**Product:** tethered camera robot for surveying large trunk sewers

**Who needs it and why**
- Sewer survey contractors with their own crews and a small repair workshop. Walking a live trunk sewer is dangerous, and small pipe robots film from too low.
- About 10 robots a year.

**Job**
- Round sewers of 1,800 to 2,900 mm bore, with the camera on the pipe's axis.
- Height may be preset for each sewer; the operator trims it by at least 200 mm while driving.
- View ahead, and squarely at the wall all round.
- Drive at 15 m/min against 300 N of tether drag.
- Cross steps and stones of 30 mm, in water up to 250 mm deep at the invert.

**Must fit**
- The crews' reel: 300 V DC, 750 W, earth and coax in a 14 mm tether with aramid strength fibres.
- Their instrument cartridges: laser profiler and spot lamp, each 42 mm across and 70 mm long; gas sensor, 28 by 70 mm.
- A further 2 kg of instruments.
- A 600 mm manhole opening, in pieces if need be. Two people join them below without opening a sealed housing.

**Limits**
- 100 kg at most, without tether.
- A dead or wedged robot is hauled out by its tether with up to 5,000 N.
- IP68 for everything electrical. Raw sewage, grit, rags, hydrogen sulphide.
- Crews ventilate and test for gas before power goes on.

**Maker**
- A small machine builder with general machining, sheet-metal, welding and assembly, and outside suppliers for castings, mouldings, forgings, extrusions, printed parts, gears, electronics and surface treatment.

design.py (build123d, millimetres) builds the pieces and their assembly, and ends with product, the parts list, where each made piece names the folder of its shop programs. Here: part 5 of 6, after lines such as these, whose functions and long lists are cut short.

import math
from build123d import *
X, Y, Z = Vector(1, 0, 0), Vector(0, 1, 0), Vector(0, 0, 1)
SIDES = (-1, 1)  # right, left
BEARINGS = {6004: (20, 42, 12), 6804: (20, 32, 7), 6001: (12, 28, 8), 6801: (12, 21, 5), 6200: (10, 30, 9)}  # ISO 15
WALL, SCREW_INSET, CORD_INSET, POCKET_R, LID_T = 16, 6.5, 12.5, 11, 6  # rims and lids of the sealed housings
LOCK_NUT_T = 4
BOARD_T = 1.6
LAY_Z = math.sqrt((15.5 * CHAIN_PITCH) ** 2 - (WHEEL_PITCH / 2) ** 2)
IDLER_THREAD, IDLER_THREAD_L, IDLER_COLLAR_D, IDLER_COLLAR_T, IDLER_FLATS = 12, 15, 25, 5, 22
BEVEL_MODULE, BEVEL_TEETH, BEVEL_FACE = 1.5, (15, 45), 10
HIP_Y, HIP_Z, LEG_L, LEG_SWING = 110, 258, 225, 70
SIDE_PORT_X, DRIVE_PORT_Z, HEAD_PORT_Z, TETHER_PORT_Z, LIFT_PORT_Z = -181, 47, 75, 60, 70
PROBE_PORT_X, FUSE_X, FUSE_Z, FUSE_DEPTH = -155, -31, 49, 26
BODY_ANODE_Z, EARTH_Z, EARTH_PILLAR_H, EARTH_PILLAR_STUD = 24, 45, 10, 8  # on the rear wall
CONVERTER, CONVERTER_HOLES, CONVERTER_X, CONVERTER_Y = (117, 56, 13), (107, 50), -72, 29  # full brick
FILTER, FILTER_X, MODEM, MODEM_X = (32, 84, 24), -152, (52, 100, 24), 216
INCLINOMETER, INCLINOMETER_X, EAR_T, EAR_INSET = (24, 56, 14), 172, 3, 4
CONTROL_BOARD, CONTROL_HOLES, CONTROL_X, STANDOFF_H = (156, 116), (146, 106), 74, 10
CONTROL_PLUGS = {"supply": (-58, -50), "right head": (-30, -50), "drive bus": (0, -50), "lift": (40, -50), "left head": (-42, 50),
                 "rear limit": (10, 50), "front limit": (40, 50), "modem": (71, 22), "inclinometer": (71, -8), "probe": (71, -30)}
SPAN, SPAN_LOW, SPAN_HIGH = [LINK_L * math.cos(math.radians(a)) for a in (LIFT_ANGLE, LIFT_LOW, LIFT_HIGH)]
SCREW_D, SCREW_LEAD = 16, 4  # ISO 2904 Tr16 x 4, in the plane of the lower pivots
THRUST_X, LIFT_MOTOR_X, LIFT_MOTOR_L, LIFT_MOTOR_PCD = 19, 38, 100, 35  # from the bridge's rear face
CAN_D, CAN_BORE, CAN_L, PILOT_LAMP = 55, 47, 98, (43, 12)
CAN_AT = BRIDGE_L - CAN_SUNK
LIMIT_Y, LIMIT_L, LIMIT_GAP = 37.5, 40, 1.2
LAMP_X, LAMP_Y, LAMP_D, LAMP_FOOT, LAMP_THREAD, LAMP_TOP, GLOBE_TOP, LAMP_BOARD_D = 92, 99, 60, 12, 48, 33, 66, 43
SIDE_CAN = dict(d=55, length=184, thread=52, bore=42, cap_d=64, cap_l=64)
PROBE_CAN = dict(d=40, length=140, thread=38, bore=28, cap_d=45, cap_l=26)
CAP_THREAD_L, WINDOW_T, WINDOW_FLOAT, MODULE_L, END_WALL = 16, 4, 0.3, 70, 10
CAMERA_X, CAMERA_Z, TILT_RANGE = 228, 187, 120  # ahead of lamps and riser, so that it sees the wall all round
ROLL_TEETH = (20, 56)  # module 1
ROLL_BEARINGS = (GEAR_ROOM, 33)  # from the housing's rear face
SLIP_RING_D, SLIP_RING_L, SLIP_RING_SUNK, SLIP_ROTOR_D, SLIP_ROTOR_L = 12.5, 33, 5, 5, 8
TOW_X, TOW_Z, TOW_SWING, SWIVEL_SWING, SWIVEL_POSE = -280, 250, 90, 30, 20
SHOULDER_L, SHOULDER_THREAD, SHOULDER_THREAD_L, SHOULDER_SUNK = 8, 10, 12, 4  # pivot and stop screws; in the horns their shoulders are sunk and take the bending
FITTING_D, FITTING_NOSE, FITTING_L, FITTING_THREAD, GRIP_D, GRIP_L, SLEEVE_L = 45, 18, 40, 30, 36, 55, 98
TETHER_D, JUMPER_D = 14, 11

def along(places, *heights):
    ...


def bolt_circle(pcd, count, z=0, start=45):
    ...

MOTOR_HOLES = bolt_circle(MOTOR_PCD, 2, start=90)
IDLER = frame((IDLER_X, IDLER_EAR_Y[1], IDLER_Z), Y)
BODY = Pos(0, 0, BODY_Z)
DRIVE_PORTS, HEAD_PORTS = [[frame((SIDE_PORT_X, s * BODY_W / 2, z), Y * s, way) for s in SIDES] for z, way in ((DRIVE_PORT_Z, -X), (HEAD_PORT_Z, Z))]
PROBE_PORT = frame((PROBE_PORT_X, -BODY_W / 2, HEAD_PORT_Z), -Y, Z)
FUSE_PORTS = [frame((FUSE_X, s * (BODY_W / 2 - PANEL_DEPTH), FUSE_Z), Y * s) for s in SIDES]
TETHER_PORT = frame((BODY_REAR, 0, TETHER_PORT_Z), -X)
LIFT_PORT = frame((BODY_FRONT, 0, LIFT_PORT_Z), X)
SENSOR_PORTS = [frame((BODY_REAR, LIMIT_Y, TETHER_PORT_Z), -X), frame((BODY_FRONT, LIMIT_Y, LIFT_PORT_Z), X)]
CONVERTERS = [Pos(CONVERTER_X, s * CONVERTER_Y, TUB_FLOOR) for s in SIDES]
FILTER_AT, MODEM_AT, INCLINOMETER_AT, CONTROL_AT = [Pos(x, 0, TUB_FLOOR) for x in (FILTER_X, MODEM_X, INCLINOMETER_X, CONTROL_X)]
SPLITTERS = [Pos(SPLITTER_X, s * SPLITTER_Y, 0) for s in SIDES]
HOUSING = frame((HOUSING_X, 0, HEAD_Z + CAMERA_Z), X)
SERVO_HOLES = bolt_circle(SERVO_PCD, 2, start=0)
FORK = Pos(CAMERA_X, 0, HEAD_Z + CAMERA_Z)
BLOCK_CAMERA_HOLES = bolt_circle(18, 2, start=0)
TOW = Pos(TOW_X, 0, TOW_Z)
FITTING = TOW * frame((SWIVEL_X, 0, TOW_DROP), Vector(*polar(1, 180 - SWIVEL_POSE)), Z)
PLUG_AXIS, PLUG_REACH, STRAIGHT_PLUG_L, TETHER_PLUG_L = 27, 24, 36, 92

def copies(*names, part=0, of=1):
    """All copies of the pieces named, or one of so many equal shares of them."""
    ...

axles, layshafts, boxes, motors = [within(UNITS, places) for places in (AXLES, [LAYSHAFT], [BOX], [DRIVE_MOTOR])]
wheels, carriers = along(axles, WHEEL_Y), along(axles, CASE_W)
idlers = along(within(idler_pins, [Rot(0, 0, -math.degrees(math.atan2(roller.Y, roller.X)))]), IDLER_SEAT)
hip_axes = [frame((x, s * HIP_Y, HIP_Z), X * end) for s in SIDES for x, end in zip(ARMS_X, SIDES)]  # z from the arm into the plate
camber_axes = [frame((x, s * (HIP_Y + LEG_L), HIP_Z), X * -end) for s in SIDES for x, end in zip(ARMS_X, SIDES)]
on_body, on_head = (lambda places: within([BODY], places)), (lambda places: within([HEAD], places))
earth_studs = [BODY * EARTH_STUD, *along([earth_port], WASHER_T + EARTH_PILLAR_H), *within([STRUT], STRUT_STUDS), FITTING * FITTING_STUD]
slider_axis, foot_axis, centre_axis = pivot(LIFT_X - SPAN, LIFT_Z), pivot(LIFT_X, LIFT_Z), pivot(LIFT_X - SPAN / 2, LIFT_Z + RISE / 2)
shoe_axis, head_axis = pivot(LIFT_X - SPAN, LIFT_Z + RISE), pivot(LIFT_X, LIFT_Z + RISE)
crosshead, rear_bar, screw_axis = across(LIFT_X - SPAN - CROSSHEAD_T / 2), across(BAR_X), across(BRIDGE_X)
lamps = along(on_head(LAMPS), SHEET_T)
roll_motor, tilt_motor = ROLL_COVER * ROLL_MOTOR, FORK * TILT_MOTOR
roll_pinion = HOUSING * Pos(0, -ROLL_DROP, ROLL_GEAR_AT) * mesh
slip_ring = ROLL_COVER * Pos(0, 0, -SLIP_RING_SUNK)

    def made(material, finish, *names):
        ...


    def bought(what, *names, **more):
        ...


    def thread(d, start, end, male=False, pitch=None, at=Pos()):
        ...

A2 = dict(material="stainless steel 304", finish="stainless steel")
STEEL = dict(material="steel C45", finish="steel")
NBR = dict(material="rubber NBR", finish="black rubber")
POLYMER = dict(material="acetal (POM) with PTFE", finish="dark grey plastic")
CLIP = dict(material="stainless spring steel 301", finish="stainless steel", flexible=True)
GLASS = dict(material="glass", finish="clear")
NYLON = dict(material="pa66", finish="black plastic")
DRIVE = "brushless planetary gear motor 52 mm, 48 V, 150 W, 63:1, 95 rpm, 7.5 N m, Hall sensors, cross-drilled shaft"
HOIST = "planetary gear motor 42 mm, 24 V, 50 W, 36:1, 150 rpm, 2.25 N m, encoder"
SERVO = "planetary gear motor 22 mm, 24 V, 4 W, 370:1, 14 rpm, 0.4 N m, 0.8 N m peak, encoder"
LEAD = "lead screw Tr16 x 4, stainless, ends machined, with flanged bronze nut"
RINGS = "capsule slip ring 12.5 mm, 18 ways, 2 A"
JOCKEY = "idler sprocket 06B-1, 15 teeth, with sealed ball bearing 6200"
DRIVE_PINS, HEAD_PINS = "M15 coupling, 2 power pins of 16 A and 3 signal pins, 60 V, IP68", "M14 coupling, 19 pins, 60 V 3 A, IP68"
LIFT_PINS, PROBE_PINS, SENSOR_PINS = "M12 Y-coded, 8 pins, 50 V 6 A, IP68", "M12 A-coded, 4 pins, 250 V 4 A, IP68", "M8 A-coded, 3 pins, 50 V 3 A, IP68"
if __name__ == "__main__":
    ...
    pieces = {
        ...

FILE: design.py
        **made("aluminium 6061-T6", "anodised aluminium", "Chain case", "Case cover", "Seal carrier", "Gear block", "Camber bracket", "Lift rail", "Rail packer", "Rear bar", "Crosshead", "Lift link", "Head plate",
               "Lamp base", "Side clamp", "Side tube", "Side cap", "Tube stand", "Probe tube", "Probe cap", "Roll housing", "Roll cover", "Top tube", "Camera fork", "Cheek cover", "Camera ball",
               "Camera bezel", "Tow horn", "Rear apron"),
        **made("aluminium 6061-T6", "black anodised aluminium", "Rim"),
        **made("aluminium 6061-T6", "#b0643c anodised aluminium", "Bead ring"),
        **made("aluminium 5052-H32", "anodised aluminium", "Nose plate", "Heel plate", "Head riser", "Lamp bridge", "Lamp shield"),
        **made("stainless steel 304", "stainless steel", "Front hoop", "Guard post", "Guard top", "Guard plate", "Leg arm", "Leg rung", "Leg shim", "Tail", "Lifting lug", "Lead guard",
               "Tow bar", "Knee skid", "Tow rod", "Tow strut", "Tow nose", "Swivel lug"),
        **made("stainless steel 420", "stainless steel", "Seal sleeve"),
        **made("stainless steel 303", "stainless steel", "Thrust ring", "Axle spacer", "Layshaft", "Layshaft spacer", "Idler pin", "Bearing spacer", "Roll pinion"),
        **made("stainless steel 316", "stainless steel", "Axle", "Leg pin", "Foot pin", "Centre shaft", "Shoe shaft", "Head shaft", "Roll shaft", "Trunnion", "Idle trunnion", "Tether fitting", "Tether cone", "Tether nut"),
        **made("brass C360", "brass", "Roll gear"),
        **made("acetal (POM)", "white plastic", "Tensioner", "Slider", "Shoe", "Belt eccentric"),
        **made("acrylic", "frosted clear", "Lamp globe"),
        **made("rubber NBR", "black rubber", "Roll gasket", "Cheek gasket"),
        **made("FR4", "green", "Control board", "Drive board"),
        **made("FR4", "white", "Lamp board"),
        **bought("ISO4762 M2.5x8", "Camera motor screw", **A2),
        **bought("ISO4762 M3x6", "Control board screw", "Drive board screw", **A2),
        **bought("ISO4762 M3x8", "Module screw", "Resistor screw", "Lamp board screw", **A2),
        **bought("ISO4762 M3x10", "Flange screw", "Cheek screw", **A2),
        **bought("ISO4762 M3x12", "Bezel screw", **A2),
        **bought("ISO4762 M3x14", "Tilt stop screw", **A2),
        **bought("ISO4762 M3x18", "Brick screw", **A2),
        **bought("ISO4762 M3x20", "Block camera screw", **A2),
        **bought("ISO4762 M3x45", "Lift motor screw", **A2),
        **bought("ISO4762 M4x6", "Earth screw", **A2),
        **bought("ISO4762 M4x12", "Bead screw", "Hoop screw", **A2),
        **bought("ISO4762 M4x16", "Lamp screw", **A2),
        **bought("ISO4762 M4x25", "Lead nut screw", "Splitter screw", **A2),
        **bought("ISO4762 M4x40", "Roll cover screw", **A2),
        **bought("ISO4762 M5x12", "Side clamp screw", "Apron screw", **A2),
        **bought("ISO4762 M5x14", "Carrier screw", **A2),
        **bought("ISO4762 M5x16", "Body lid screw", "Box lid screw", "Cover screw", "Housing screw", **A2),
        **bought("ISO4762 M5x20", "Tail screw", **A2),
        **bought("ISO4762 M5x30", "Cross screw", "Toe screw", **A2),
        **bought("ISO4762 M5x35", "Upper rail screw", "Drive motor screw", **A2),
        **bought("ISO4762 M5x40", "Tensioner screw", **A2),
        **bought("ISO4762 M5x60", "Lower rail screw", **A2),
        **bought("ISO4762 M5x70", "Block screw", **A2),
        **bought("ISO4762 M6x20", "Hook screw", **A2),
        **bought("ISO4762 M6x30", "Side pinch screw", **A2),
        **bought("ISO4762 M6x55", "Stand pinch screw", **A2),
        **bought("ISO4762 M8x20", "Box screw", **A2),
        **bought("ISO4762 M8x25", "Wheel screw", material="stainless steel 304", finish="blackened stainless steel"),
        **bought("ISO4762 M8x50", "Hip plate screw", **A2),
        **bought("ISO7380 M3x14", "Eccentric screw", **A2),
        **bought("ISO7380 M6x12", "Anode screw", **A2),
        **bought("ISO7380 M6x16", "Stand screw", **A2),  # the shoe shaft passes under these low heads
        **bought("ISO4017 M5x8", "Riser screw", **A2),
        **bought("ISO4017 M6x10", "Skid bolt", **A2),
        **bought("ISO4017 M6x12", "Fender bolt", "Bridge bolt", "Lug bolt", **A2),
        **bought("ISO4017 M6x30", "Guard bolt", "Guard plate bolt", "Jack bolt", **A2),
        **bought("ISO4017 M8x40", "Horn bolt", **A2),
        **bought("ISO4017 M10x40", "Clamp bolt", material="stainless steel 316, A4-80", finish="stainless steel"),
        **bought("ISO4026 M3x4", "Pinion screw", **A2),
        **bought("ISO4026 M4x6", "Can screw", **A2),
        **bought("ISO4026 M4x12", "Tube screw", **A2),
        **bought("ISO4026 M6x8", "Check screw", **A2),
        **bought("ISO4032 M6", "Guard plate nut", "Bridge nut", **A2),
        **bought("ISO4035 M6", "Jack nut", **A2),
        **bought("thin nut ISO 8675 M8 x 1", "Sensor nut", threads=[thread(8, 0, LOCK_NUT_T, pitch=1)], **A2),
        **bought("slotted lock nut DIN 981 KM1, M12 x 1", "Thrust nut", threads=[thread(12, 0, LOCK_NUT_T, pitch=1)], **STEEL),
        **bought("bonded sealing washer 3.6 x 7.5 x 1, stainless with nitrile lip", "Bridge seal", "Ball seal", "Tilt stop seal", **A2),  # the lip is left out
        **bought("bonded sealing washer 6.7 x 11 x 1, stainless with nitrile lip", "Earth seal", **A2),  # it keeps the bare aluminium under the pillar dry
        **bought("hexagon pillar 10 x 10, stud M6 x 8, tapped M4, stainless", "Earth pillar", threads=[thread(6, 0, -EARTH_PILLAR_STUD, True), thread(4, EARTH_PILLAR_H, EARTH_PILLAR_H - 7)], **A2),
        **bought("cable tie 3.6 x 200, heat stabilised", "Motor tie", flexible=True, **NYLON),
        **bought("nylon grommet bush 4 x 6 x 6, flange 12", "Grommet", **NYLON),
        **bought("thrust washer 12 x 24 x 1, plastic", "Tilt washer", **POLYMER),
        **bought("toothed ring terminal M4 for 1.5 mm2", "Earth terminal", material="copper", finish="tin"),
        **bought("spacer sleeve 10 x 6.6 x 20, stainless", "Post sleeve", **A2),
        **bought("ISO7089 M5", "Rail washer", **A2),
        **bought("large washer ISO 7093, 5.3 x 15 x 1.2", "Tensioner washer", **A2),
        **bought("clamping washer DIN 6340, 10.5 x 28 x 4", "Clamp washer", **A2),
        **bought("thick washer 8.4 x 30 x 4", "Wheel washer", material="stainless steel 304", finish="blackened stainless steel"),
        **bought("coiled spring pin ISO 8748, 3 x 20, heavy duty", "Pinion pin", material="spring steel", finish="blackened steel"),
        **bought("ISO2338 4x14", "Case dowel", "Roll dowel", **A2),
        **bought("hardened dowel ISO 8734, 10 x 35, stainless C1", "Crosshead pin", material="stainless steel 420, hardened", finish="stainless steel"),
        **bought("shoulder screw 12 x 8, thread M10 x 12, A4-80", "Swivel screw", "Swivel stop screw", material="stainless steel 316", finish="stainless steel", threads=[thread(SHOULDER_THREAD, 0, -SHOULDER_THREAD_L, True)]),
        **bought("shoulder screw 12 x 12, thread M10 x 12, A4-80", "Tow screw", "Stop screw", material="stainless steel 316", finish="stainless steel", threads=[thread(SHOULDER_THREAD, 0, -SHOULDER_THREAD_L, True)]),
        **bought("board pillar M3, 10 high, 6 mm stud, brass", "Standoff", material="brass", finish="brass", threads=[thread(3, 0, -6, True), thread(3, STANDOFF_H, STANDOFF_H - 6)]),
        **bought("parallel key DIN6885 A 6 x 6 x 32, steel C45", "Axle key", **STEEL),
        **bought("parallel key DIN6885 A 6 x 6 x 20, stainless", "Wheel key", **A2),
        **bought("parallel key DIN6885 A 6 x 6 x 14, steel C45", "Layshaft key", **STEEL),

        **bought("shaft circlip DIN 471 20 x 1.2, groove 19 x 1.3", "Layshaft circlip", **CLIP),
        **bought("shaft circlip DIN 471 12 x 1, groove 11.5 x 1.1", "Leg circlip", **CLIP),
        **bought("shaft circlip DIN 471 10 x 1, groove 9.6 x 1.1", "Centre circlip", "Idler circlip", **CLIP),
        **bought("BEARING 6004", "Wheel bearing outer", "Wheel bearing inner", "Cover bearing outer", "Cover bearing inner"),
        **bought("BEARING 6804", "Layshaft bearing outer", "Layshaft bearing inner", "Pinion bearing outer", "Pinion bearing inner", "Roll bearing outer", "Roll bearing inner"),
        **bought("BEARING 6001", "Thrust bearing outer", "Thrust bearing inner"),
        **bought("BEARING 6801", "Tilt bearing outer", "Tilt bearing inner"),
        **bought("flanged plain bush 12 x 14 x 15, flange 20, plastic, bore D11", "Leg bush", **POLYMER),
        **bought("flanged plain bush 10 x 12 x 10, flange 18, plastic, bore D11", "Rail bush", "Link bush", "Tail bush", **POLYMER),
        **bought("flanged plain bush 12 x 14 x 7, flange 20, plastic, bore D11", "Tow bush", **POLYMER),
        **bought("rotary shaft seal 25 x 35 x 7, type AS, nbr", "Axle seal", **NBR),
        **bought("rotary shaft seal 22 x 35 x 7, type AS, nbr", "Roll seal", **NBR),
        **bought("rotary shaft seal 15 x 26 x 7, type AS, nbr", "Lift seal", **NBR),
        **bought("ORING 50x2", "Carrier O-ring", "Can O-ring", "Lamp O-ring", "Window O-ring", **NBR),
        **bought("ORING 44x2", "Side O-ring", **NBR),
        **bought("ORING 40x2", "Tube O-ring", **NBR),
        **bought("ORING 30x2", "Probe O-ring", **NBR),
        **bought("ORING 25x3", "Axle O-ring", **NBR),
        **bought("ORING 17x2", "Sleeve O-ring", **NBR),
        **bought("ORING 16x2", "Flange O-ring", **NBR),
        **bought("ORING 12x2", "Trunnion O-ring", **NBR),
        **bought("ORING 9.5x1.5", "Ball O-ring", **NBR),
        **bought("O-ring 375 x 3, nitrile, laid in its groove", "Body seal", **NBR),
        **bought("O-ring 480 x 3, nitrile, laid in its groove", "Case seal", **NBR),
        **bought("O-ring 310 x 3, nitrile, laid in its groove", "Box seal", **NBR),
        **bought("O-ring 230 x 2, nitrile, laid in its groove", "Joint seal", **NBR),
        **bought("block-tread tyre 185 x 100 for a 90 mm bead-lock rim, foam filled", "Tyre", material="rubber NR", finish="black rubber", grams=800),
        **bought("sprocket 06B-1, 19 teeth, bore 20, keyway 6, 18 long", "Outer sprocket", "Inner sprocket", "Drive sprocket", **STEEL),
        **bought(JOCKEY, "Idler", "Idler ring", **STEEL),
        **bought("roller chain 06B-1, simplex, 64 pitches", "End chain", grams=249, **STEEL),
        **bought("roller chain 06B-1, simplex, 74 pitches", "Middle chain", grams=288, **STEEL),
        **bought("bevel gear module 1.5, 15 teeth, bore 10, hardened, hub ground to 20", "Bevel pinion", **STEEL),
        **bought("bevel gear module 1.5, 45 teeth, bore 20, keyway 6, hardened", "Bevel wheel", **STEEL),
        **bought(DRIVE, "Drive motor", material="steel", finish="black paint", grams=1200, threads=[thread(5, 0, -11, at=p) for p in MOTOR_HOLES]),
        **bought(DRIVE, "Drive motor shaft", grams=20, **STEEL),
        **bought(HOIST, "Lift motor", material="steel", finish="zinc steel", grams=560, threads=[thread(3, 0, -7, at=p) for p in bolt_circle(LIFT_MOTOR_PCD, 4)]),
        **bought(HOIST, "Lift motor shaft", grams=10, **STEEL),
        **bought(SERVO, "Camera motor", material="steel", finish="zinc steel", grams=95, threads=[thread(2.5, 0, -6, at=p) for p in SERVO_HOLES]),
        **bought(SERVO, "Camera motor shaft", grams=2, **STEEL),
        **bought(LEAD, "Lead screw", grams=410, threads=[thread(12, THRUST_X + BEARINGS[6001][2] - 1, LIFT_MOTOR_X - 4.5, True, 1)], **A2),
        **bought(LEAD, "Lead nut", material="phosphor bronze", finish="bronze", grams=125),
        **bought("timing pulley 3M GT, 16 teeth, flatted bore 4", "Small pulley", material="aluminium 6061-T6", finish="aluminium"),
        **bought("timing pulley 3M GT, 28 teeth, no flanges, flatted bore 12", "Large pulley", material="aluminium 6061-T6", finish="aluminium"),
        **bought("timing belt 3M GT x 198, 6 wide", "Tilt belt", material="rubber", finish="black rubber"),
        **bought(RINGS, "Slip ring", material="pbt", finish="black plastic", grams=8),
        **bought(RINGS, "Slip ring rotor", material="pbt", finish="black plastic", grams=1),
        **bought("isolated DC converter, full brick, 300 V to 48 V, 600 W", "Converter 48 V", material="aluminium", finish="black plastic", grams=230),
        **bought("isolated DC converter, full brick, 300 V to 24 V, 300 W", "Converter 24 V", material="aluminium", finish="black plastic", grams=230),
        **bought("DC line filter 300 V with two 4 A fuses", "Line filter", material="steel", finish="zinc steel", grams=90),
        **bought("sealed panel fuse holder M12 x 1.5, IP68, with fuse 5 x 20, 5 A, 125 V DC", "Fuse holder", grams=10, threads=[thread(12, 0, -9, True)], **NYLON),
        **bought("thick-film dump resistor 18 ohm, 200 W, on its base plate", "Dump resistor", material="aluminium", finish="black plastic", grams=35),
        **bought("network-over-coax modem with video encoder, 24 V 6 W", "Modem", material="aluminium", finish="blue paint", grams=130),
        **bought("two-axis inclinometer with pressure sensor, 5 V, I2C", "Inclinometer", material="aluminium", finish="black paint", grams=35),
        **bought("block camera, 10 x zoom, 24 V 4 W", "Block camera", material="aluminium", finish="black plastic", grams=95, threads=[thread(3, 0, 7, at=p) for p in BLOCK_CAMERA_HOLES]),
        **bought("LED ring light 48 x 30 x 8, 24 V 5 W, with hood", "Ring light", material="aluminium", finish="white plastic", grams=16),
        **bought("potted Hall switch 6 x 6, 5 V, open collector", "Home switch", material="pbt", finish="black plastic", grams=1),
        **bought("MAGNET 4x2", "Home magnet"),
        **bought("laser ring profiler cartridge 42 x 70, 24 V 3 W", "Laser profiler", material="aluminium", finish="black paint", grams=150),
        **bought("LED spot cartridge 42 x 70, 24 V 20 W", "Spot lamp", material="aluminium", finish="chrome", grams=160),
        **bought("methane and hydrogen sulphide sensor cartridge 28 x 70, 24 V 1 W", "Gas sensor", material="pbt", finish="black plastic", grams=50),
        **bought("inductive proximity sensor M8 x 1, 4 mm on all metals, NPN, 24 V, IP68", "Limit sensor", grams=12, threads=[thread(8, 0, LIMIT_L, True, 1)], **A2),
        **bought("sealed indicator lamp M8 x 1, LED, 24 V DC, red", "Pilot lamp", material="pc", finish="red plastic", grams=4, threads=[thread(8, 0, -7, True, 1)]),
        **bought(f"keyed bulkhead socket M16 x 1.5, {HEAD_PINS}", "Socket", grams=28, threads=[thread(16, 0, -WALL - 2, True), thread(14, 4, 14, True, 1)], **A2),
        **bought(f"keyed bulkhead socket M16 x 1.5, {DRIVE_PINS}", "Drive socket", grams=28, threads=[thread(16, 0, -WALL - 2, True), thread(15, 4, 14, True, 1)], **A2),
        **bought(f"keyed bulkhead socket M16 x 1.5, {LIFT_PINS}", "Lift socket", grams=26, threads=[thread(16, 0, -WALL - 2, True), thread(12, 4, 14, True, 1)], **A2),
        **bought(f"keyed bulkhead socket M16 x 1.5, {PROBE_PINS}", "Probe socket", grams=26, threads=[thread(16, 0, -WALL - 2, True), thread(12, 4, 14, True, 1)], **A2),
        **bought(f"keyed bulkhead socket M12 x 1.5, {SENSOR_PINS}", "Sensor socket", grams=14, threads=[thread(12, 0, -WALL - 2, True), thread(8, 4, 14, True, 1)], **A2),
        **bought(f"keyed angled plug, {HEAD_PINS}", "Angled plug", grams=25, threads=[thread(14, 4, 14, pitch=1)], **NYLON),
        **bought(f"keyed angled plug, {DRIVE_PINS}", "Drive plug", grams=25, threads=[thread(15, 4, 14, pitch=1)], **NYLON),
        **bought(f"keyed angled plug, {PROBE_PINS}", "Probe plug", grams=22, threads=[thread(12, 4, 14, pitch=1)], **NYLON),
        **bought(f"keyed plug, {LIFT_PINS}", "Lift plug", grams=14, threads=[thread(12, 4, 14, pitch=1)], **NYLON),
        **bought(f"keyed plug, {SENSOR_PINS}", "Sensor plug", grams=7, threads=[thread(8, 4, 14, pitch=1)], **NYLON),
        **bought("keyed bulkhead socket M20 x 1.5, power, earth and coax, 300 V 10 A, IP68", "Tether socket", grams=55, threads=[thread(20, 0, -WALL - 2, True), thread(18, 4, 18, True, 1)], **A2),
        **bought("keyed plug, power, earth and coax, 300 V 10 A, IP68", "Tether plug", grams=140, threads=[thread(18, 4, 18, pitch=1)], **A2),
        **bought("stainless cable gland M12 x 1.5, cable 3 to 6 mm, IP68", "Can gland", "Lamp gland", "Side gland", "Probe gland", grams=16, threads=[thread(12, 0, -8, True)], **A2),
        **bought("stainless cable gland M16 x 1.5, cable 5 to 9 mm, IP68", "Top gland", grams=26, threads=[thread(16, 0, -8, True)], **A2),
        **bought("nitrogen fill valve M16 x 1.5 with seal and cap", "Fill valve", grams=30, threads=[thread(16, 0, -12, True)], **A2),
        **bought("nitrogen fill valve M8 x 1 with seal and cap", "Small fill valve", grams=8, threads=[thread(8, 0, -7, True, 1)], **A2),
        **bought("blanking plug M16 x 1.5 with seal, IP68", "Purge plug", threads=[thread(16, 0, -12, True)], **NYLON),  # eased while the nitrogen drives the air out
        **bought("disc anode 30 x 4, zinc", "Anode", material="zinc", finish="#6c7488 zinc"),
        **bought("grease nipple DIN 71412 A M6 x 1, stainless", "Grease nipple", threads=[thread(6, 0, -5.5, True)], **A2),
        **bought("shielded, potted cable splitter, one trunk to two or three leads, IP68", "Splitter", material="aluminium", finish="black plastic", grams=60),
        **bought("socket with screw cap in a potted block, M12 B-coded, 5 pins, 60 V 4 A, IP68", "Instrument socket", material="aluminium", finish="black plastic", grams=70),
        **bought("rubber sleeve grommet 11 x 13 x 9, flange 19", "Jumper grommet", **NBR),
        **bought("split rubber edge grommet for a slot 56 x 30 in 6 mm plate", "Nose lining", **NBR),
        **bought("split rubber grommet 24 x 10 for a 4 mm wall, three leads", "Lead-through", **NBR),
        **bought("rubber clamp liner 45 x 49 x 24", "Stand liner", **NBR),
        **bought("silicone sleeve 5 x 8.2 x 6", "Rotor sleeve", material="silicone", finish="white rubber"),
        **bought("rubber cable boot 36 x 78", "Side boot", **NBR),
        **bought("rubber cable boot 28 x 44", "Top boot", **NBR),
        **bought("rubber cable boot 24 x 48", "Probe boot", **NBR),
        **bought("tapered bend sleeve 32 x 98 for a 14 mm tether", "Tether sleeve", material="TPU", finish="#a8a4a8 plastic"),
        **bought("toughened glass window 49 x 4", "Side window", **GLASS),
        **bought("toughened glass window 55 x 4", "Camera window", **GLASS),
        **bought("sintered stainless filter disc 35 x 4 with solid rim, oil-repellent PTFE membrane 25 mm across with 0.2 um pores bonded on its outer face", "Sinter disc", grams=20, **A2),
    }
    for name, d, start, end, male in (
        ("Lamp base", LAMP_THREAD, LAMP_FOOT + 11, LAMP_TOP, True), ("Lamp globe", LAMP_THREAD, LAMP_FOOT + 8.5, LAMP_TOP - 1, False),
        ("Side tube", SIDE_CAN["thread"], SIDE_CAN["length"] - CAP_THREAD_L + 3, SIDE_CAN["length"], True), ("Side cap", SIDE_CAN["thread"], 0, CAP_THREAD_L - 3, False),
        ("Probe tube", PROBE_CAN["thread"], PROBE_CAN["length"] - CAP_THREAD_L + 3, PROBE_CAN["length"], True), ("Probe cap", PROBE_CAN["thread"], 0, CAP_THREAD_L - 3, False),
        ("Tether fitting", FITTING_THREAD, FITTING_L + 3, FITTING_L + CAP_THREAD_L, True), ("Tether nut", FITTING_THREAD, 0, CAP_THREAD_L - 3, False),
        ("Idler pin", IDLER_THREAD, -IDLER_THREAD_L, -3, True),
    ):
        pieces[name]["threads"] = [thread(d, start, end, male)]
    ear = Pos(0, 0, -LAY_Z) * IDLER
    pieces["Gear block"]["threads"] = [thread(IDLER_THREAD, 0, -IDLER_THREAD_L - 2.5, at=ear)]

    # ------------------------------------------------------------ bodies, joins and joints
    HANDS = ("right", "left")
    WHEEL_NAMES = [f"{hand} wheel {k + 1}" for hand in HANDS for k in range(4)]
    earthing = lambda *studs: [f"Earth {part}-{n}" for part in ("terminal", "screw") for n in studs]
    bodies = {
        "body": ["Body tub-1"],
        "crosshead": copies("Crosshead", "Crosshead pin", "Slider", "Lead nut", "Lead nut screw"),
        "lift screw": copies("Lead screw", "Thrust bearing inner", "Thrust nut", "Lift motor shaft"),
        "inner links": copies("Lift link", part=0, of=2) + copies("Foot pin", "Centre shaft", "Centre circlip", "Shoe shaft", "Shoe"),
        "outer links": copies("Lift link", part=1, of=2) + copies("Link bush", "Head shaft"),
        "head": copies("Head plate", "Rail washer", "Upper rail screw", "Head riser", "Riser screw", "Lamp bridge", "Bridge bolt", "Bridge nut", "Lamp shield", "Lamp base", "Lamp screw", "Lamp gland", "Lamp O-ring",
                       "Lamp board", "Lamp board screw", "Lamp globe", "Side clamp", "Side clamp screw", "Side pinch screw", "Side tube", "Side gland", "Side boot", "Laser profiler", "Spot lamp",
                       "Side O-ring", "Side window", "Side cap", "Tube stand", "Stand screw", "Stand pinch screw", "Probe tube", "Probe gland", "Probe boot", "Gas sensor", "Probe O-ring", "Sinter disc",
                       "Probe cap", "Splitter", "Instrument socket", "Splitter screw", "Roll housing", "Housing screw", "Roll bearing outer", "Roll seal", "Roll gasket", "Roll cover", "Roll cover screw", "Slip ring",
                       "Top tube", "Tube O-ring", "Tube screw", "Top gland", "Top boot", "Stand liner", "Roll dowel")
        + copies("Lift rail", "Rail bush", "Small fill valve", part=1, of=2) + copies("Camera motor", "Camera motor screw", "Home switch", part=0, of=2),
        "roll motor": ["Camera motor shaft-1", "Roll pinion-1", "Pinion screw-1"],
        "fork": copies("Camera fork", "Roll shaft", "Roll gear", "Roll bearing inner", "Slip ring rotor", "Flange O-ring", "Flange screw", "Trunnion O-ring", "Tilt bearing outer", "Tilt belt",
                       "Cheek gasket", "Cheek cover", "Cheek screw", "Rotor sleeve", "Belt eccentric", "Eccentric screw", "Tilt stop seal", "Tilt stop screw")
        + copies("Camera motor", "Camera motor screw", "Home switch", part=1, of=2) + ["Home magnet-1"],
        "tilt motor": ["Camera motor shaft-2", "Small pulley-1"],
        "camera": copies("Camera ball", "Trunnion", "Idle trunnion", "Grommet", "Tilt washer", "Tilt bearing inner", "Large pulley", "Block camera", "Ball seal", "Block camera screw",
                         "Ball O-ring", "Ring light", "Window O-ring", "Camera window", "Camera bezel", "Bezel screw") + ["Home magnet-2"],
        "tow arm": copies("Tow bar", "Knee skid", "Skid bolt", "Tow rod", "Tow strut", "Tow nose", "Nose lining", "Swivel lug", "Tow bush") + earthing(3, 4),
        "tether": copies("Tether fitting", "Jumper grommet", "Tether cone", "Tether nut", "Tether sleeve", "Swivel screw", "Swivel stop screw") + earthing(5),
    }

    def joined(how, these, those):
        """Each of these with the one of those that it belongs to."""
        return [[a, those[k * len(those) // len(these)], how] for k, a in enumerate(these)]

    def pressed(name, into):
        return joined("press", copies(name), copies(into))

    joins = [
        *pressed("Wheel bearing inner", "Axle"), *pressed("Cover bearing inner", "Axle"), *pressed("Axle seal", "Seal carrier"), *pressed("Case dowel", "Chain case"),
        *pressed("Idler ring", "Idler pin"), *joined("tie", copies("Motor tie"), copies("Drive motor")),
        *pressed("Pinion bearing inner", "Bevel pinion"), *pressed("Lead-through", "Motor box"), *pressed("Nose lining", "Tow nose"), *pressed("Roll dowel", "Roll housing"),
        *pressed("Layshaft bearing inner", "Layshaft"), *pressed("Layshaft bearing outer", "Gear block"), *pressed("Pinion pin", "Drive motor shaft"), *joined("press", copies("Leg bush"), 2 * copies("Leg arm")),
        *pressed("Rail bush", "Lift rail"), *pressed("Tail bush", "Rear bar"), *pressed("Lift seal", "Lift bridge"), *pressed("Thrust bearing outer", "Lift bridge"),
        # The lift's pins, shafts, sliders and shoes are also shut in by shoulders and rails.
        *pressed("Crosshead pin", "Crosshead"), *pressed("Slider", "Crosshead pin"), *pressed("Shoe", "Shoe shaft"),
        *joined("press", copies("Foot pin"), bodies["inner links"][:2]), *joined("press", copies("Link bush"), bodies["outer links"][:2]),
        *joined("press", bodies["inner links"][:2], ["Centre shaft-1"]), *joined("press", bodies["inner links"][:2], ["Shoe shaft-1"]), *joined("press", bodies["outer links"][:2], ["Head shaft-1"]),
        *pressed("Roll seal", "Roll housing"), *pressed("Roll bearing outer", "Roll housing"), *pressed("Roll bearing inner", "Roll shaft"), *pressed("Roll gear", "Roll shaft"),
        *joined("press", copies("Trunnion", "Idle trunnion"), ["Camera ball-1"]), *joined("press", copies("Tilt bearing inner"), copies("Trunnion", "Idle trunnion")),
        *pressed("Grommet", "Idle trunnion"), *pressed("Jumper grommet", "Tether fitting"), *pressed("Tilt bearing outer", "Camera fork"),
        ["Large pulley-1", "Trunnion-1", "glue"], ["Small pulley-1", "Camera motor shaft-2", "glue"],  # retaining compound; the flats drive
        ["Slip ring-1", "Roll cover-1", "glue"], ["Rotor sleeve-1", "Slip ring rotor-1", "press"], ["Rotor sleeve-1", "Roll shaft-1", "press"], ["Ring light-1", "Camera ball-1", "glue"],
        *joined("glue", copies("Home switch"), ["Roll cover-1", "Camera fork-1"]), *joined("glue", copies("Home magnet"), ["Roll gear-1", "Camera ball-1"]),  # potted in epoxy
        *[[tube, clamp, "clamp"] for tube in copies("Side tube") for clamp in copies("Side clamp")], *joined("clamp", ["Stand liner-1", "Probe tube-1"], ["Tube stand-1"]), ["Stand liner-1", "Top tube-1", "press"],
        ["Side boot-1", "Side gland-1", "press"], *pressed("Top boot", "Top gland"), *pressed("Probe boot", "Probe gland"), *pressed("Tether sleeve", "Tether nut"),
        *joined("press", copies("Tow bush"), copies("Tow bar", "Swivel lug")),
        # TIG welds
        *joined("weld", copies("Guard post"), copies("Guard top")), *joined("weld", copies("Tow bar"), ["Tow rod-1"]), *joined("weld", copies("Tow bar", "Tow strut", "Swivel lug"), ["Tow nose-1"]),
        *[[sleeve, f"Guard post-{post}", "weld"] for sleeve, post in zip(copies("Post sleeve"), (1, 1, 1, 2, 2, 3, 3, 3, 4, 4))],
        *[[rung, arm, "weld"] for k in (0, 1) for rung in copies("Leg rung", part=k, of=2) for arm in copies("Leg arm", part=k, of=2)],
    ]

    def hinge(name, on, moves, place, axis, **more):
        return {"name": name, "type": "hinge", "on": on, "moves": moves, "at": place.position, "axis": axis, **more}

    LIFT_RANGE = [SPAN - SPAN_LOW, SPAN - SPAN_HIGH]  # of the crosshead
    SWIVEL_RANGE = [SWIVEL_POSE + s * SWIVEL_SWING for s in SIDES]
    joints = [
        {"name": "lift", "type": "slide", "on": "body", "moves": "crosshead", "at": slider_axis[0].position, "axis": X, "range": LIFT_RANGE},
        hinge("lift screw", "body", "lift screw", screw_axis * Pos(0, 0, THRUST_X), X),
        hinge("inner links", "body", "inner links", foot_axis[0], Y),
        hinge("outer links", "crosshead", "outer links", slider_axis[0], Y),
        hinge("head", "outer links", "head", head_axis[0], Y),
        hinge("camera roll", "head", "fork", HOUSING * Pos(0, 0, ROLL_BEARINGS[1]), X),
        hinge("roll motor", "head", "roll motor", roll_motor, X),
        hinge("camera tilt", "fork", "camera", FORK, Y, range=[-TILT_RANGE, TILT_RANGE]),
        hinge("tilt motor", "fork", "tilt motor", tilt_motor, Y),
        hinge("tow arm", "body", "tow arm", TOW, Y, range=[0, TOW_SWING], holds_by="load"),  # the tether's pull lifts it off its stop
        hinge("swivel", "tow arm", "tether", FITTING, Z, range=SWIVEL_RANGE, holds_by="load"),
    ]
    stops = [{"joint": "lift", "at": end, "between": ["Slider-1", "Lift rail-1"]} for end in LIFT_RANGE]
    stops += [{"joint": "tow arm", "at": end, "between": ["Tow bar-1", screw]} for end, screw in zip((0, TOW_SWING), copies("Stop screw"))]
    stops += [{"joint": "swivel", "at": end, "between": ["Swivel stop screw-1", "Swivel lug-1"]} for end in SWIVEL_RANGE]
    stops += [{"joint": "camera tilt", "at": s * TILT_RANGE, "between": ["Camera ball-1", "Tilt stop screw-1"]} for s in SIDES]
    couples = [
        {"follows": "lift screw", "drive": "lift", "ratio": -360 / SCREW_LEAD, "between": ["Lead screw-1", "Lead nut-1"], "unit": True},
        {"follows": "roll motor", "drive": "camera roll", "ratio": -ROLL_TEETH[1] / ROLL_TEETH[0], "between": ["Roll pinion-1", "Roll gear-1"]},
        {"follows": "tilt motor", "drive": "camera tilt", "between": ["Small pulley-1", "Large pulley-1"], "belt": "Tilt belt-1"},
    ]
    drives = [
        # At the crosshead. The screw locks itself. Going down, the current limit starts at the rising 3.6 A, which undoes any stall, and sinks to 0.7 A within a second.
        # That can still press with 350 N between the guard tops, so the head creeps there and goes back up when the measured current leaves its band; nobody holds a guard with the power on.
        {"joint": "lift", "by": ["Lift motor-1", "Lift motor shaft-1"], "rated": 1200, "peak": 2000, "speed": 10},
        # The camera's bridges stop at 0.13 A, the gearheads' peak, and the measured current tells the controller of a stop or a rag.
        {"joint": "camera roll", "by": ["Camera motor-1", "Camera motor shaft-1"], "rated": 1, "peak": 2, "speed": 30},
        {"joint": "camera tilt", "by": ["Camera motor-2", "Camera motor shaft-2"], "rated": 0.5, "peak": 1.4, "speed": 40},
    ]
    for k, (hand, s) in enumerate(zip(HANDS, SIDES)):
        own = lambda *names: copies(*names, part=k, of=2)
        leg, unit, layshaft, idler, motor = [f"{hand} {word}" for word in ("leg", "unit", "layshaft", "idler", "motor")]
        names = WHEEL_NAMES[4 * k:4 * k + 4]
        bodies[leg] = own("Leg arm", "Leg rung") + [c for share in (k, 2 + k) for c in copies("Leg bush", "Leg shim", "Clamp bolt", "Clamp washer", part=share, of=4)]
        bodies[unit] = own("Chain case", "Case seal", "Case dowel", "Case cover", "Cover screw", "Tail", "Tail screw", "Seal carrier", "Carrier O-ring", "Axle O-ring", "Axle seal", "Grease nipple",
                           "Check screw", "Carrier screw", "Wheel bearing outer", "Cover bearing outer", "End chain", "Middle chain", "Tensioner", "Tensioner screw", "Joint seal", "Motor box",
                           "Box screw", "Gear block", "Block screw", "Drive motor", "Drive motor screw", "Layshaft bearing outer", "Drive board", "Drive board screw", "Box seal", "Box lid",
                           "Box lid screw", "Camber bracket", "Toe screw", "Hook screw", "Nose plate", "Heel plate", "Tensioner washer", "Jack bolt", "Jack nut", "Idler pin", "Idler ring", "Idler circlip",
                           "Pinion bearing outer", "Dump resistor", "Resistor screw", "Lead-through", "Lead guard", "Motor tie", "Purge plug", "Lifting lug", "Lug bolt")
        bodies[unit] += copies("Standoff", "Anode", "Anode screw", part=k, of=3)
        bodies[unit] += [f"{name}-{k + 1}" for name in ("Drive socket", "Drive plug", "Fill valve")] + copies("Leg pin", "Leg circlip", "Fender bolt", part=2 + k, of=4) + copies("Fender bolt", part=k, of=4)
        bodies[layshaft] = own("Layshaft", "Bevel wheel", "Layshaft key", "Layshaft bearing inner", "Layshaft spacer", "Drive sprocket", "Layshaft circlip")
        bodies[idler], bodies[motor] = own("Idler"), own("Drive motor shaft", "Bevel pinion", "Pinion pin", "Pinion bearing inner")
        # Hip and camber are set to their notches with the body slung by its guard tops and the drive unit by its lug. Each is held by two clamp bolts; here one follows the other
        joints += [
            hinge(f"{hand} hip", "body", leg, hip_axes[2 * k], X * -s, range=[0, LEG_SWING], after={f"{hand} camber": LEG_SWING}, holds_by=["Hip plate-1", f"Leg shim-{2 * k + 1}"]),
            hinge(f"{hand} camber", leg, unit, camber_axes[2 * k], X * s, range=[0, LEG_SWING], holds_by=[own("Camber bracket")[0], f"Leg shim-{2 * k + 5}"]),
            hinge(layshaft, unit, layshaft, layshafts[k], Y),
            hinge(idler, unit, idler, idlers[k] * Pos(0, 0, BEARINGS[6200][2] / 2), Y),
            hinge(motor, unit, motor, motors[k], X),
        ]
        for end in (0, LEG_SWING):
            stops += [{"joint": f"{hand} hip", "at": end, "between": [f"Clamp bolt-{2 * k + 1}", "Hip plate-1"]},
                      {"joint": f"{hand} camber", "at": end, "between": [f"Clamp bolt-{2 * k + 5}", own("Camber bracket")[0]]}]
        for i, name in enumerate(names):
            bodies[name] = copies("Axle", "Axle key", "Seal sleeve", "Sleeve O-ring", "Wheel bearing inner", "Cover bearing inner", "Outer sprocket", "Thrust ring",
                                  "Wheel key", "Rim", "Tyre", "Bead ring", "Bead screw", "Wheel washer", "Wheel screw", part=4 * k + i, of=8)
            bodies[name] += copies("Inner sprocket" if i in (1, 2) else "Axle spacer", part=2 * k + i // 2, of=4)
            joints.append(hinge(name, unit, name, carriers[4 * k + i], Y))
        outer, inner, chain = own("Outer sprocket"), own("Inner sprocket"), own("Middle chain")[0]
        couples += [
            {"follows": names[0], "drive": names[1], "between": [outer[0], outer[1]], "belt": own("End chain")[0]},
            {"follows": names[2], "drive": names[1], "between": [inner[1], inner[0]], "belt": chain},
            {"follows": names[3], "drive": names[2], "between": [outer[3], outer[2]], "belt": own("End chain")[1]},
            {"follows": layshaft, "drive": names[1], "between": [own("Drive sprocket")[0], inner[0]], "belt": chain},
            {"follows": idler, "drive": names[1], "between": [own("Idler")[0], inner[0]], "belt": chain, "crossed": True},
            {"follows": motor, "drive": layshaft, "ratio": -BEVEL_TEETH[1] / BEVEL_TEETH[0], "between": own("Bevel pinion", "Bevel wheel")},
        ]
        drives.append({"joint": names[1], "by": own("Drive motor", "Drive motor shaft"), "rated": 20, "peak": 38, "speed": 190})

    # ------------------------------------------------------------ order of assembly
    def put(these, way=None, travel=40):
        step = {"put": [these] if isinstance(these, str) else these}
        return {**step, "from": way, "travel": travel} if way else step

    def each(these, way, travel=40):
        return [put(one, way, travel) for one in these]

    def both_sides(*names, travel=40):
        return [put(copies(name, part=k, of=2), Y * s, travel) for name in names for k, s in enumerate(SIDES)]

    def bearing(name, number):
        return [f"{name} bearing {ring}-{number}" for ring in ("outer", "inner")]

    def group(name, *steps):
        return {"group": name, "steps": list(steps)}

    order = []
    for k, (hand, s) in enumerate(zip(HANDS, SIDES)):
        own = lambda *names: copies(*names, part=k, of=2)
        out, aft = Y * s, X * -s  # aft: from the gear block's motor plate toward its open end
        for n in range(4 * k, 4 * k + 4):
            one = lambda name: copies(name, part=n, of=8)
            order += [
                group(f"axle {n + 1}", put(one("Axle")), put(one("Axle key"), Z, 10), put(bearing("Wheel", n + 1), out, 100), put(one("Sleeve O-ring"), out), put(one("Seal sleeve"), out, 90)),
                group(f"hub {n + 1}", put(one("Seal carrier")), *each(one("Axle O-ring"), out), put(one("Axle seal"), out, 12), put(one("Carrier O-ring"), -out, 10),
                      put(one("Grease nipple"), Z, 12), put(one("Check screw"), -Z, 12), put(f"@axle {n + 1}", -out, 100)),
                group(f"wheel {n + 1}", put(one("Rim")), put(one("Tyre"), out, 100), put(one("Bead ring"), out, 12), put(one("Bead screw"), out, 20)),
            ]
        for n in range(3 * k + 1, 3 * k + 4):
            order.append(group(f"tensioner {n}", put(f"Jack bolt-{n}"), put(f"Jack nut-{n}", Z), put(f"Tensioner-{n}", Z)))
        hubs, tyres = [[f"@{word} {n + 1}" for n in range(4 * k, 4 * k + 4)] for word in ("hub", "wheel")]
        keys, spacers = own("Layshaft key"), own("Layshaft spacer")
        order += [
            group(f"{hand} pinion", put(own("Bevel pinion")), put(bearing("Pinion", k + 1), -aft, 25)),
            group(f"{hand} gear motor", put(own("Drive motor", "Drive motor shaft")), put(f"@{hand} pinion", aft, 20), put(own("Pinion pin"), Z, 25)),
            group(f"{hand} keyed layshaft", put(own("Layshaft")), put(keys[0], -Z, 10)),
            group(f"{hand} gearing", put(own("Gear block")), put(bearing("Layshaft", 2 * k + 2), -out, 75), put(spacers[0], -out, 70),
                  {"put": own("Bevel wheel"), "path": [-out * 0.5, Z * 70]}, put(f"@{hand} keyed layshaft", -out, 100), put(bearing("Layshaft", 2 * k + 1), -out, 12),
                  put(spacers[1], out, 30), put(keys[1], -Z, 10), put(own("Drive sprocket"), out, 25), put(own("Layshaft circlip"), out, 8),
                  put(f"@{hand} gear motor", -aft, 45), put(own("Drive motor screw"), aft, 36),
                  put(own("Idler pin"), out, 20), put(own("Idler", "Idler ring"), out, 20), put(own("Idler circlip"), out, 8)),
            group(f"{hand} drive unit", put(own("Chain case")), put(own("Case dowel"), -out, 12), *each(hubs, out, 75), put(own("Carrier screw"), out, 16),
                  *each([f"@tensioner {3 * k + n}" for n in (1, 2, 3)], -out, 60),
                  *[put(own(name), -out, 60) for name in ("Tensioner washer", "Tensioner screw", "Outer sprocket", "Inner sprocket", "Axle spacer", "Thrust ring")],
                  put(own("Joint seal"), Z, 10), put(own("Motor box"), Z, 20), put(own("Box screw"), Z, 110), put(f"@{hand} gearing", Z, 90), put(own("Lead guard"), Z, 20), put(own("Block screw"), Z, 90),
                  *[{"put": [chain], "in_place": "threaded"} for chain in own("End chain", "Middle chain")],
                  *[put(bearing("Cover", n + 1), -out, 15) for n in range(4 * k, 4 * k + 4)],
                  *[put(own(name), -out, 25) for name in ("Case seal", "Case cover", "Cover screw", "Tail", "Tail screw")],
                  put(f"Drive socket-{k + 1}", -X, 25), put(f"Fill valve-{k + 1}", X, 20), *[put(plug, aft * -end, 20) for plug, end in zip(own("Purge plug"), SIDES)],
                  {"put": own("Motor tie"), "in_place": "tied"}, put(copies("Standoff", part=k, of=3), Z, 90),
                  *[put(own(name), Z, 90) for name in ("Dump resistor", "Resistor screw", "Drive board", "Drive board screw", "Lead-through", "Box seal", "Box lid", "Box lid screw", "Camber bracket", "Toe screw")],
                  *[put(own(name), out, 25) for name in ("Hook screw", "Lifting lug", "Lug bolt")], *each([f"Anode-{k + 1}", f"Anode screw-{k + 1}"], out, 25),
                  put(own("Heel plate"), -X, 10), put(copies("Fender bolt", part=k, of=4), -X, 15), put(own("Nose plate"), X, 10), put(copies("Fender bolt", part=2 + k, of=4), X, 15),
                  put(own("Wheel key"), Z, 10), *each(tyres, out, 90), put(own("Wheel washer"), out, 25), put(own("Wheel screw"), out)),
            group(f"{hand} leg frame", put(own("Leg arm")[0]), put(own("Leg rung"), X, 20), put(own("Leg arm")[1], X, 20),
                  put([f"Leg bush-{2 * k + 1}", f"Leg bush-{2 * k + 6}"], X, 20), put([f"Leg bush-{2 * k + 2}", f"Leg bush-{2 * k + 5}"], -X, 20)),
            group(f"{hand} guard", put(own("Guard top")), put(own("Guard post"), -Z, 30), put(own("Post sleeve")[0], -X, 25), put(own("Post sleeve")[1:], out, 25)),
            group(f"{hand} lamp", put(own("Lamp base")), put(own("Lamp gland"), -Z, 12), *[put(own(name), Z) for name in ("Lamp O-ring", "Lamp board", "Lamp board screw", "Lamp globe")]),
            group(f"side instrument {k + 1}", put(own("Side tube")), put(own("Side gland"), -X, 12), put(("Laser profiler-1", "Spot lamp-1")[k], X, 75),
                  *[put(own(name), X, 20) for name in ("Side O-ring", "Side window", "Side cap")]),
            group(f"{hand} inner link", put(f"Lift link-{k + 1}"), put(own("Foot pin"), -out)),
            group(f"{hand} trunnion", put(("Trunnion-1", "Idle trunnion-1")[k]), put(own("Ball O-ring"), -out, 10)),
            group(f"{hand} outer link", put(f"Lift link-{k + 3}"), put(own("Link bush"), -out, 12)),
            *[group(f"rail {n}", put(f"Lift rail-{n}"), put(f"Rail bush-{n}", -out, 12)) for n in (k + 1, k + 3)],
        ]
    order += [
        group("nut and crosshead", put("Crosshead-1"), *both_sides("Crosshead pin", travel=20), put("Lead nut-1", -X, 25), put(copies("Lead nut screw"), -X, 25)),
        group("sealed can", put("Motor can-1"), put("Can O-ring-1", -X, 10), put("Can gland-1", X, 12)),
        group("screw drive", put("Lift bridge-1"), *each(copies("Lift seal")[::-1], -X, 20), put(bearing("Thrust", 1), X, 50), put("Lead screw-1", -X, 40), put("Thrust nut-1", X), put("Bearing spacer-1", X),
              put(copies("Lift motor", "Lift motor shaft"), X, 50), put(copies("Bridge seal"), -X, 10), put(copies("Lift motor screw"), -X, 50), put("Pilot lamp-1", -Y, 12), put("Small fill valve-1", Z, 12),
              put("Limit sensor-2", -X, 45), put("Sensor nut-2", -X, 15),
              put("@sealed can", X, 110), *both_sides("Can screw", travel=8), put("@nut and crosshead", -X, 180)),
        group("bushed bar", put("Rear bar-1"), put("Tail bush-1", X, 12), put("Limit sensor-1", -X, 45), put("Sensor nut-1", -X, 15)),
        group("scissor", put("Centre shaft-1"), put("@right inner link", -Y, 30), put("Shoe shaft-1", Y), put("@right outer link", -Y, 25), put("Head shaft-1", Y, 30),
              put("@screw drive", Y, 30), put("@left inner link", Y), put("@left outer link", Y, 30), *both_sides("Centre circlip", "Shoe", "Slider", travel=12)),
        group("lift", put("@scissor"), put("@bushed bar", -X, 20), *[put(f"@rail {n + 1}", Y * SIDES[n % 2], 15) for n in range(4)], *both_sides("Cross screw")),
        group("camera head", put("Camera ball-1"), put("Block camera-1", X, 65), put(copies("Ball seal"), -X, 10), put(copies("Block camera screw"), -X, 25), put("Home magnet-2", Y, 10),
              *[put(copies(name), X, 20) for name in ("Ring light", "Window O-ring", "Camera window", "Camera bezel", "Bezel screw")]),
        group("tilt unit", put("Camera fork-1"), put(["Camera motor-2", "Camera motor shaft-2"], Y, 115), put(copies("Camera motor screw", part=1, of=2), -Y, 22), put("@camera head", X, 75),
              put(copies("Tilt washer"), X, 50), put("@right trunnion", -Y), put("@left trunnion", Y), *both_sides("Trunnion O-ring"),
              *each(copies("Tilt stop seal", "Tilt stop screw"), -Y, 30), put("Home switch-2", Y, 20),
              put(bearing("Tilt", 1), -Y, 20), put(bearing("Tilt", 2), Y, 20), put("Grommet-1", Y, 15), put(["Large pulley-1", "Small pulley-1"], -Y, 12),
              {"put": ["Tilt belt-1"], "in_place": "wound"}, *each(copies("Belt eccentric", "Eccentric screw"), -Y, 20),
              *both_sides("Cheek gasket", "Cheek cover", "Cheek screw", travel=15),
              *[put(copies(name), -X, 30) for name in ("Flange O-ring", "Roll shaft", "Flange screw")]),
        group("roll drive", put("Roll cover-1"), put(["Camera motor-1", "Camera motor shaft-1"], -X, 30), put(copies("Camera motor screw", part=0, of=2), X, 20), put("Roll pinion-1", X, 15),
              put("Pinion screw-1", roll_pinion.x_axis.direction, 8), put(copies("Slip ring", "Slip ring rotor"), X, 10), put("Rotor sleeve-1", X, 10), put("Home switch-1", X, 10), put("Small fill valve-2", -X, 12)),
        group("marked gear", put("Roll gear-1"), put("Home magnet-1", -X, 10)),
        group("motor tube", put("Top tube-1"), put("Tube O-ring-1", X, 10), put("Top gland-1", -X, 12), put("Top boot-1", -X, 20)),
        group("pan and tilt camera", put("Roll housing-1"), put(bearing("Roll", 2), X, 30), *each(copies("Roll seal"), X, 20), put("@tilt unit", X, 62), put(bearing("Roll", 1), -X, 30),
              put("@marked gear", -X, 20), put(copies("Roll dowel"), -X, 12), put("Roll gasket-1", -X, 10), put("@roll drive", -X), put(copies("Roll cover screw"), -X, 45),
              put("@motor tube", -X, 90), *both_sides("Tube screw", travel=16)),
        group("upper deck", put("Lamp bridge-1"), put(copies("Side clamp"), -Z, 10), put(copies("Side clamp screw"), Z, 15), put(copies("Lamp shield"), Z, 10), *each(["@right lamp", "@left lamp"], Z, 30),
              put(copies("Lamp screw"), -Z, 20), put("Head riser-1", -Z, 10), put(copies("Bridge bolt"), Z, 15), put(copies("Bridge nut"), -Z, 10), put("@pan and tilt camera", Z, 130),
              put(copies("Housing screw"), -Z, 20), *each(["@side instrument 1", "@side instrument 2"], X, 180), put(copies("Side pinch screw"), -Y), put("Side boot-1", -X, 20)),
        group("gas probe", put("Probe tube-1"), put("Probe gland-1", -X, 12), put("Probe boot-1", -X, 20), *each(copies("Gas sensor", "Probe O-ring", "Sinter disc", "Probe cap"), X, 75)),
        group("instrument head", put("Head plate-1"), put("Tube stand-1", Z, 10), put(copies("Stand screw"), -Z, 20), put("Stand liner-1", -X, 30), put("@gas probe", X, 110),
              {"put": ["@upper deck"], "path": [X * 110, Z * 90]}, put(copies("Riser screw"), Z, 12), put(copies("Stand pinch screw"), -Y, 60), put(copies("Splitter", "Instrument socket"), Z, 10), put(copies("Splitter screw"), Z, 30)),
        group("tether grip", put("Tether fitting-1"), put("Jumper grommet-1", -FITTING.z_axis.direction, 12), *each(copies("Tether cone", "Tether nut", "Tether sleeve"), FITTING.z_axis.direction, 50),
              *each(earthing(5), FITTING.y_axis.direction, 10)),
        group("tow frame", put("Tow nose-1"), put("Tow strut-1", Z, 30), put("Swivel lug-1", -Z, 10), put("Swivel lug-2", Z, 10), put(copies("Tow bar"), X, 10), put("Tow rod-1", -Z, 30),
              put("Tow bush-1", Y, 10), put("Tow bush-2", -Y, 10), put("Tow bush-3", Z, 10), put("Tow bush-4", -Z, 10), put("Nose lining-1", X, 12), *each(earthing(3, 4), Z, 10), *both_sides("Knee skid", "Skid bolt", travel=12),
              put("@tether grip", -X, 65), *[put(copies("Swivel screw", "Swivel stop screw", part=k, of=2), Z * s, 25) for k, s in enumerate(SIDES)]),
        put("Body tub-1"),
        put(copies("Converter 24 V", "Converter 48 V", "Line filter", "Modem", "Inclinometer") + copies("Standoff", part=2, of=3) + ["Earth terminal-1"], Z, 115),
        put(copies("Brick screw", "Module screw") + ["Earth screw-1"], Z, 115), put("Control board-1", Z, 115), put(copies("Control board screw"), Z, 115),
        put("Drive socket-3", -Y, 25), put("Drive socket-4", Y, 25), *both_sides("Socket", "Fuse holder"), put("Probe socket-1", -Y, 25),
        *each(["Earth seal-1", "Earth pillar-1", *earthing(2), "Anode-3", "Anode screw-3"], -X, 15),
        put(["Tether socket-1", "Sensor socket-1"], -X, 25), put(["Lift socket-1", "Sensor socket-2", "Fill valve-3"], X, 25),
        *[put(copies(name), Z, 20) for name in ("Body seal", "Body lid", "Body lid screw")],
        put(copies("Hip plate"), -Z, 70), put(copies("Hip plate screw"), -Z, 55), put("Front hoop-1", X, 25), *both_sides("Hoop screw", travel=15),
        *[put(copies(name), -X) for name in ("Tow horn", "Horn bolt", "Rear apron", "Apron screw")],
        put(copies("Rail packer"), Z, 10), put("@lift", Z, 20), put(copies("Lower rail screw"), Z, 65), put("@instrument head", Z, 50), put(copies("Rail washer"), -Z, 10), put(copies("Upper rail screw"), -Z),
    ]
    for k, (hand, s) in enumerate(zip(HANDS, SIDES)):
        order += [put(f"@{hand} guard", Y * s, 15), put(copies("Guard bolt", part=k, of=2), Y * s, 35)]
        for first, part, way in ((2 * k + 1, "leg frame", X), (2 * k + 5, "drive unit", -X)):
            order.append(put(f"@{hand} {part}", Y * s if part == "leg frame" else -Z, 90))
            for n, inward in ((first, way), (first + 1, -way)):
                order += [put(f"Leg shim-{n}", Z, 80), put(f"Leg pin-{n}", inward, 45), *each([f"Leg circlip-{n}", f"Clamp washer-{n}", f"Clamp bolt-{n}"], -inward, 42)]
    order += [
        put("Guard plate-1", Y, 230), put(copies("Guard plate bolt"), -X, 35), put(copies("Guard plate nut"), X, 12),
        put("@tow frame", -X, 60), *both_sides("Tow screw", "Stop screw", travel=25), put("Tether plug-1", -X, 20),
        put(["Drive plug-1", "Drive plug-2"], -X, 15), put("Sensor plug-1", -X, 90), put(["Lift plug-1", "Sensor plug-2"], X, 40),
        put(["Drive plug-3", "Angled plug-1", "Probe plug-1"], -Y, 15), put(["Drive plug-4", "Angled plug-2"], Y, 15),
    ]

    # ------------------------------------------------------------ cables
    # Rails: 300 V DC, 2.5 A, from the reel through tether, orange jumper and a filter with 4 A fuses; the stop button and the insulation monitor on the reel open its contactor and so cut every drive.
    #        48 V, 12 A, from the left converter, with a 5 A fuse in each flank; 24 V, 12 A, from the right converter, with a resettable fuse for each lead that leaves the tub;
    #        5 V, 0.5 A, from a regulator on each board; the 5 V that leaves the tub for encoders and home switches has a regulator of its own and a resettable fuse for each lead.
    # Buses: drive units, left trunk, right trunk and gas probe each have their own biased RS-485 pair, with a clamp and a transceiver that bears 60 V; the drives' pair has its own serial port.
    # Every jacketed cable has several cores, its return among them; they are drawn as one
    # Earth: the tether's third core ends on a screw of its own in the tub, and two leads bond tow frame and tether fitting to it; the converters isolate all that leaves the tub.
    # Wheel motors (48 V, 2.1 A, 4 A peak) and their Hall sensors: a MOSFET bridge on each drive board, by the drive sockets (48 V and RS-485), which no head plug fits.
    #        A clamp transistor holds each idle high side off.
    #        Above 52 V its chopper switches in the dump resistor (150 W); a towed robot's motors feed the board themselves. There is no brake, so that a dead robot can be hauled out.
    # Lift motor (24 V, 2.1 A, 3.5 A peak), its encoder and the pilot lamp: DRV8870 with a measured current on the control board, by the lift socket. Limit sensors: two inputs, by the sensor sockets.
    # Roll and tilt motors (24 V, 0.13 A peak) with encoders and home switches, block camera, ring light and left lamp: two DRV8870 with measured currents, two inputs, RS-485 and the lamp switch, by the left trunk.
    #        13 of the slip ring's 18 ways are taken: tilt motor 2, encoder 2, home switch, 5 V, 24 V, ground, video 2, ring light, and RS-485 for zoom and focus 2.
    #        The instrument socket shares the camera's 24 V, ground and RS-485 pair; the current limiter and data repeater that must part them are still to come.
    # Profiler, spot lamp and right lamp: RS-485 and the lamp switch, by the right trunk. Gas sensor: its own fuse, RS-485 pair, socket and lead, so that a wet probe stops nothing else.
    # Modem and inclinometer: serial and I2C plugs on the control board.
    def cable(d, *runs, finish="black rubber"):
        """Runs are (body, point, ...); each point aims from the one before it to the one after it, and most like the nearer."""
        spots = [(run[0], Vector(p.position if isinstance(p, Location) else p)) for run in runs for p in run[1:]]
        ways = [(b[1] - a[1]) / (b[1] - a[1]).length ** 2 for a, b in zip(spots, spots[1:])]
        return {"d": d, "finish": finish, "through": [[body, p, (a + b).normalized()] for (body, p), a, b in zip(spots, ways[:1] + ways, ways + ways[-1:])]}

    def local(place, *points):
        return [place * Pos(*p) for p in points]

    def axial(place, *heights):
        return along([place], *heights)

    def header(name, *heights):
        return axial(BODY * CONTROL_AT * Pos(*CONTROL_PLUGS[name], STANDOFF_H + BOARD_T), *heights)

    def brick(k, end, *heights):
        return axial(BODY * CONVERTERS[k] * Pos(end * CONVERTER_HOLES[0] / 2, 0, CONVERTER[2]), *heights)

    def plug_tail(port, *reach):
        return local(port, *[(PLUG_REACH + r, 0, PLUG_AXIS) for r in reach])

    drive_ports, head_ports, sensor_ports, fuses = [on_body(ports) for ports in (DRIVE_PORTS, HEAD_PORTS, SENSOR_PORTS, FUSE_PORTS)]
    tether_port, lift_port, probe_port = on_body([TETHER_PORT, LIFT_PORT, PROBE_PORT])
    barrel = lambda n, *reach: local(earth_studs[n - 1], *[(0, -14 - r, 2) for r in reach])
    to_lamp = lambda k, s: [(20, s * 38, 760), (80, s * 36, 768), (105, s * 54, 772), (102, s * 80, 785), (94, s * 96, 818), *axial(lamps[k], -40, 0, LAMP_TOP + BOARD_T)]
    down_shaft = lambda *lane: axial(slip_ring * Pos(*lane), SLIP_RING_L + 0.1 + SLIP_ROTOR_L, 62, 71)
    splitters, inside = on_head(SPLITTERS), -WALL - 2
    sleeve_tip = FITTING_L + GRIP_L + SLEEVE_L
    cables = [
        cable(TETHER_D, ("tether", *axial(FITTING, FITTING_L + 50, sleeve_tip - 15, sleeve_tip), (-878, 85, 204))),  # one tether with a yellow length, drawn as three
        cable(TETHER_D, ("tether", (-878, 85, 204), (-931, 100, 214), (-980, 112, 226)), finish="yellow rubber"),
        cable(TETHER_D, ("tether", (-980, 112, 226), (-1059, 128, 245))),
        cable(JUMPER_D, ("tether", *axial(FITTING, FITTING_L + 48, -10, -FITTING_NOSE)), ("tow arm", (-603, -11, 194), (-560, -8, 200), (-531, 0, 232), (-505, 10, 308), (-451, 14, 336), (-385, 18, 320), (-356, 18, 280)),
              ("body", (-366, 10, 238), (-398, 0, 230), (-421, -10, 266), (-395, -12, 310), *axial(tether_port, TETHER_PLUG_L + 30, TETHER_PLUG_L)), finish="#f06418 rubber"),
        # inside the body
        cable(4, ("body", *axial(tether_port, inside, inside - 20), *axial(BODY * FILTER_AT, FILTER[2] + 8, FILTER[2]))),
        cable(3, ("body", *axial(tether_port, inside, inside - 30), (-100, 0, 345), (100, 0, 345), (180, 0, 342), *axial(BODY * MODEM_AT, MODEM[2] + 15, MODEM[2]))),
        *[cable(3, ("body", *axial(BODY * FILTER_AT * Pos(-4, s * 24, FILTER[2]), 0, 6), (-141, s * 28, 320), *brick(k, -1, 17, 0)), finish="red rubber") for k, s in enumerate(SIDES)],
        cable(3, ("body", *brick(0, 1, 0, 15), (-1, -41, 322), *header("supply", 16, 0)), finish="red rubber"),
        cable(3, ("body", *brick(1, 1, 0, 12), (-22, 12, 315), *axial(fuses[0], -FUSE_DEPTH - 20, -FUSE_DEPTH)), finish="red rubber"),
        cable(3, ("body", *brick(1, 1, 0, 10), (-24, 34, 310), *axial(fuses[1], -FUSE_DEPTH - 5, -FUSE_DEPTH)), finish="red rubber"),
        *[cable(3, ("body", *local(fuses[k], (-5, 0, 5 - FUSE_DEPTH), (-25, 0, 5 - FUSE_DEPTH)), (-140, s * 46, 314), (-168, s * 45, 312), *axial(drive_ports[k], inside - 8, inside)), finish="red rubber") for k, s in enumerate(SIDES)],
        *[cable(2, ("body", *header("drive bus", 0, 20), (40, s * 8, 336), (-160, s * 17, 334), (SIDE_PORT_X, s * 36, 318), *axial(drive_ports[k], inside - 8, inside)), finish="blue rubber") for k, s in enumerate(SIDES)],
        *[cable(5, ("body", *header(f"{hand} head", 0, 22), (0, s * 42, 342), (-150, s * 34, 342), *axial(head_ports[k], inside - 8, inside))) for k, (hand, s) in enumerate(zip(HANDS, SIDES))],
        cable(3, ("body", *header("probe", 0, 20), (138, -48, 335), (100, -58, 352), (0, -58, 354), (-120, -52, 350), *axial(probe_port, inside - 10, inside))),
        cable(3, ("body", *header("modem", 0, 18), (180, 22, 332), *axial(BODY * MODEM_AT * Pos(0, 22, MODEM[2]), 10, 0))),
        cable(2, ("body", *header("inclinometer", 0, 14), (158, -8, 314), *axial(BODY * INCLINOMETER_AT * Pos(0, -8, INCLINOMETER[2]), 12, 0))),
        # lift
        cable(5, ("body", *header("lift", 0, 20), (160, -25, 337), *axial(lift_port, -45, inside))),
        cable(5, ("body", *axial(lift_port, STRAIGHT_PLUG_L, STRAIGHT_PLUG_L + 8), (338, 0, 352), (337, 0, 386), (305, 0, 402), *axial(screw_axis, CAN_AT + CAN_L + 20, LIFT_MOTOR_X + LIFT_MOTOR_L))),
        cable(1.5, ("body", *local(screw_axis, (-23.5, 8, PILOT_LAMP[0]), (-21.5, 6, 48), (-21.5, 6, 56), (-21.3, 6, 78), (-21, 6, 118), (-20.5, 5.5, 128), (-16, 4, 141), (-6, 2, 140)))),
        cable(3, ("body", *header("front limit", 0, 20), (160, 42, 335), *axial(sensor_ports[1], -45, inside))),
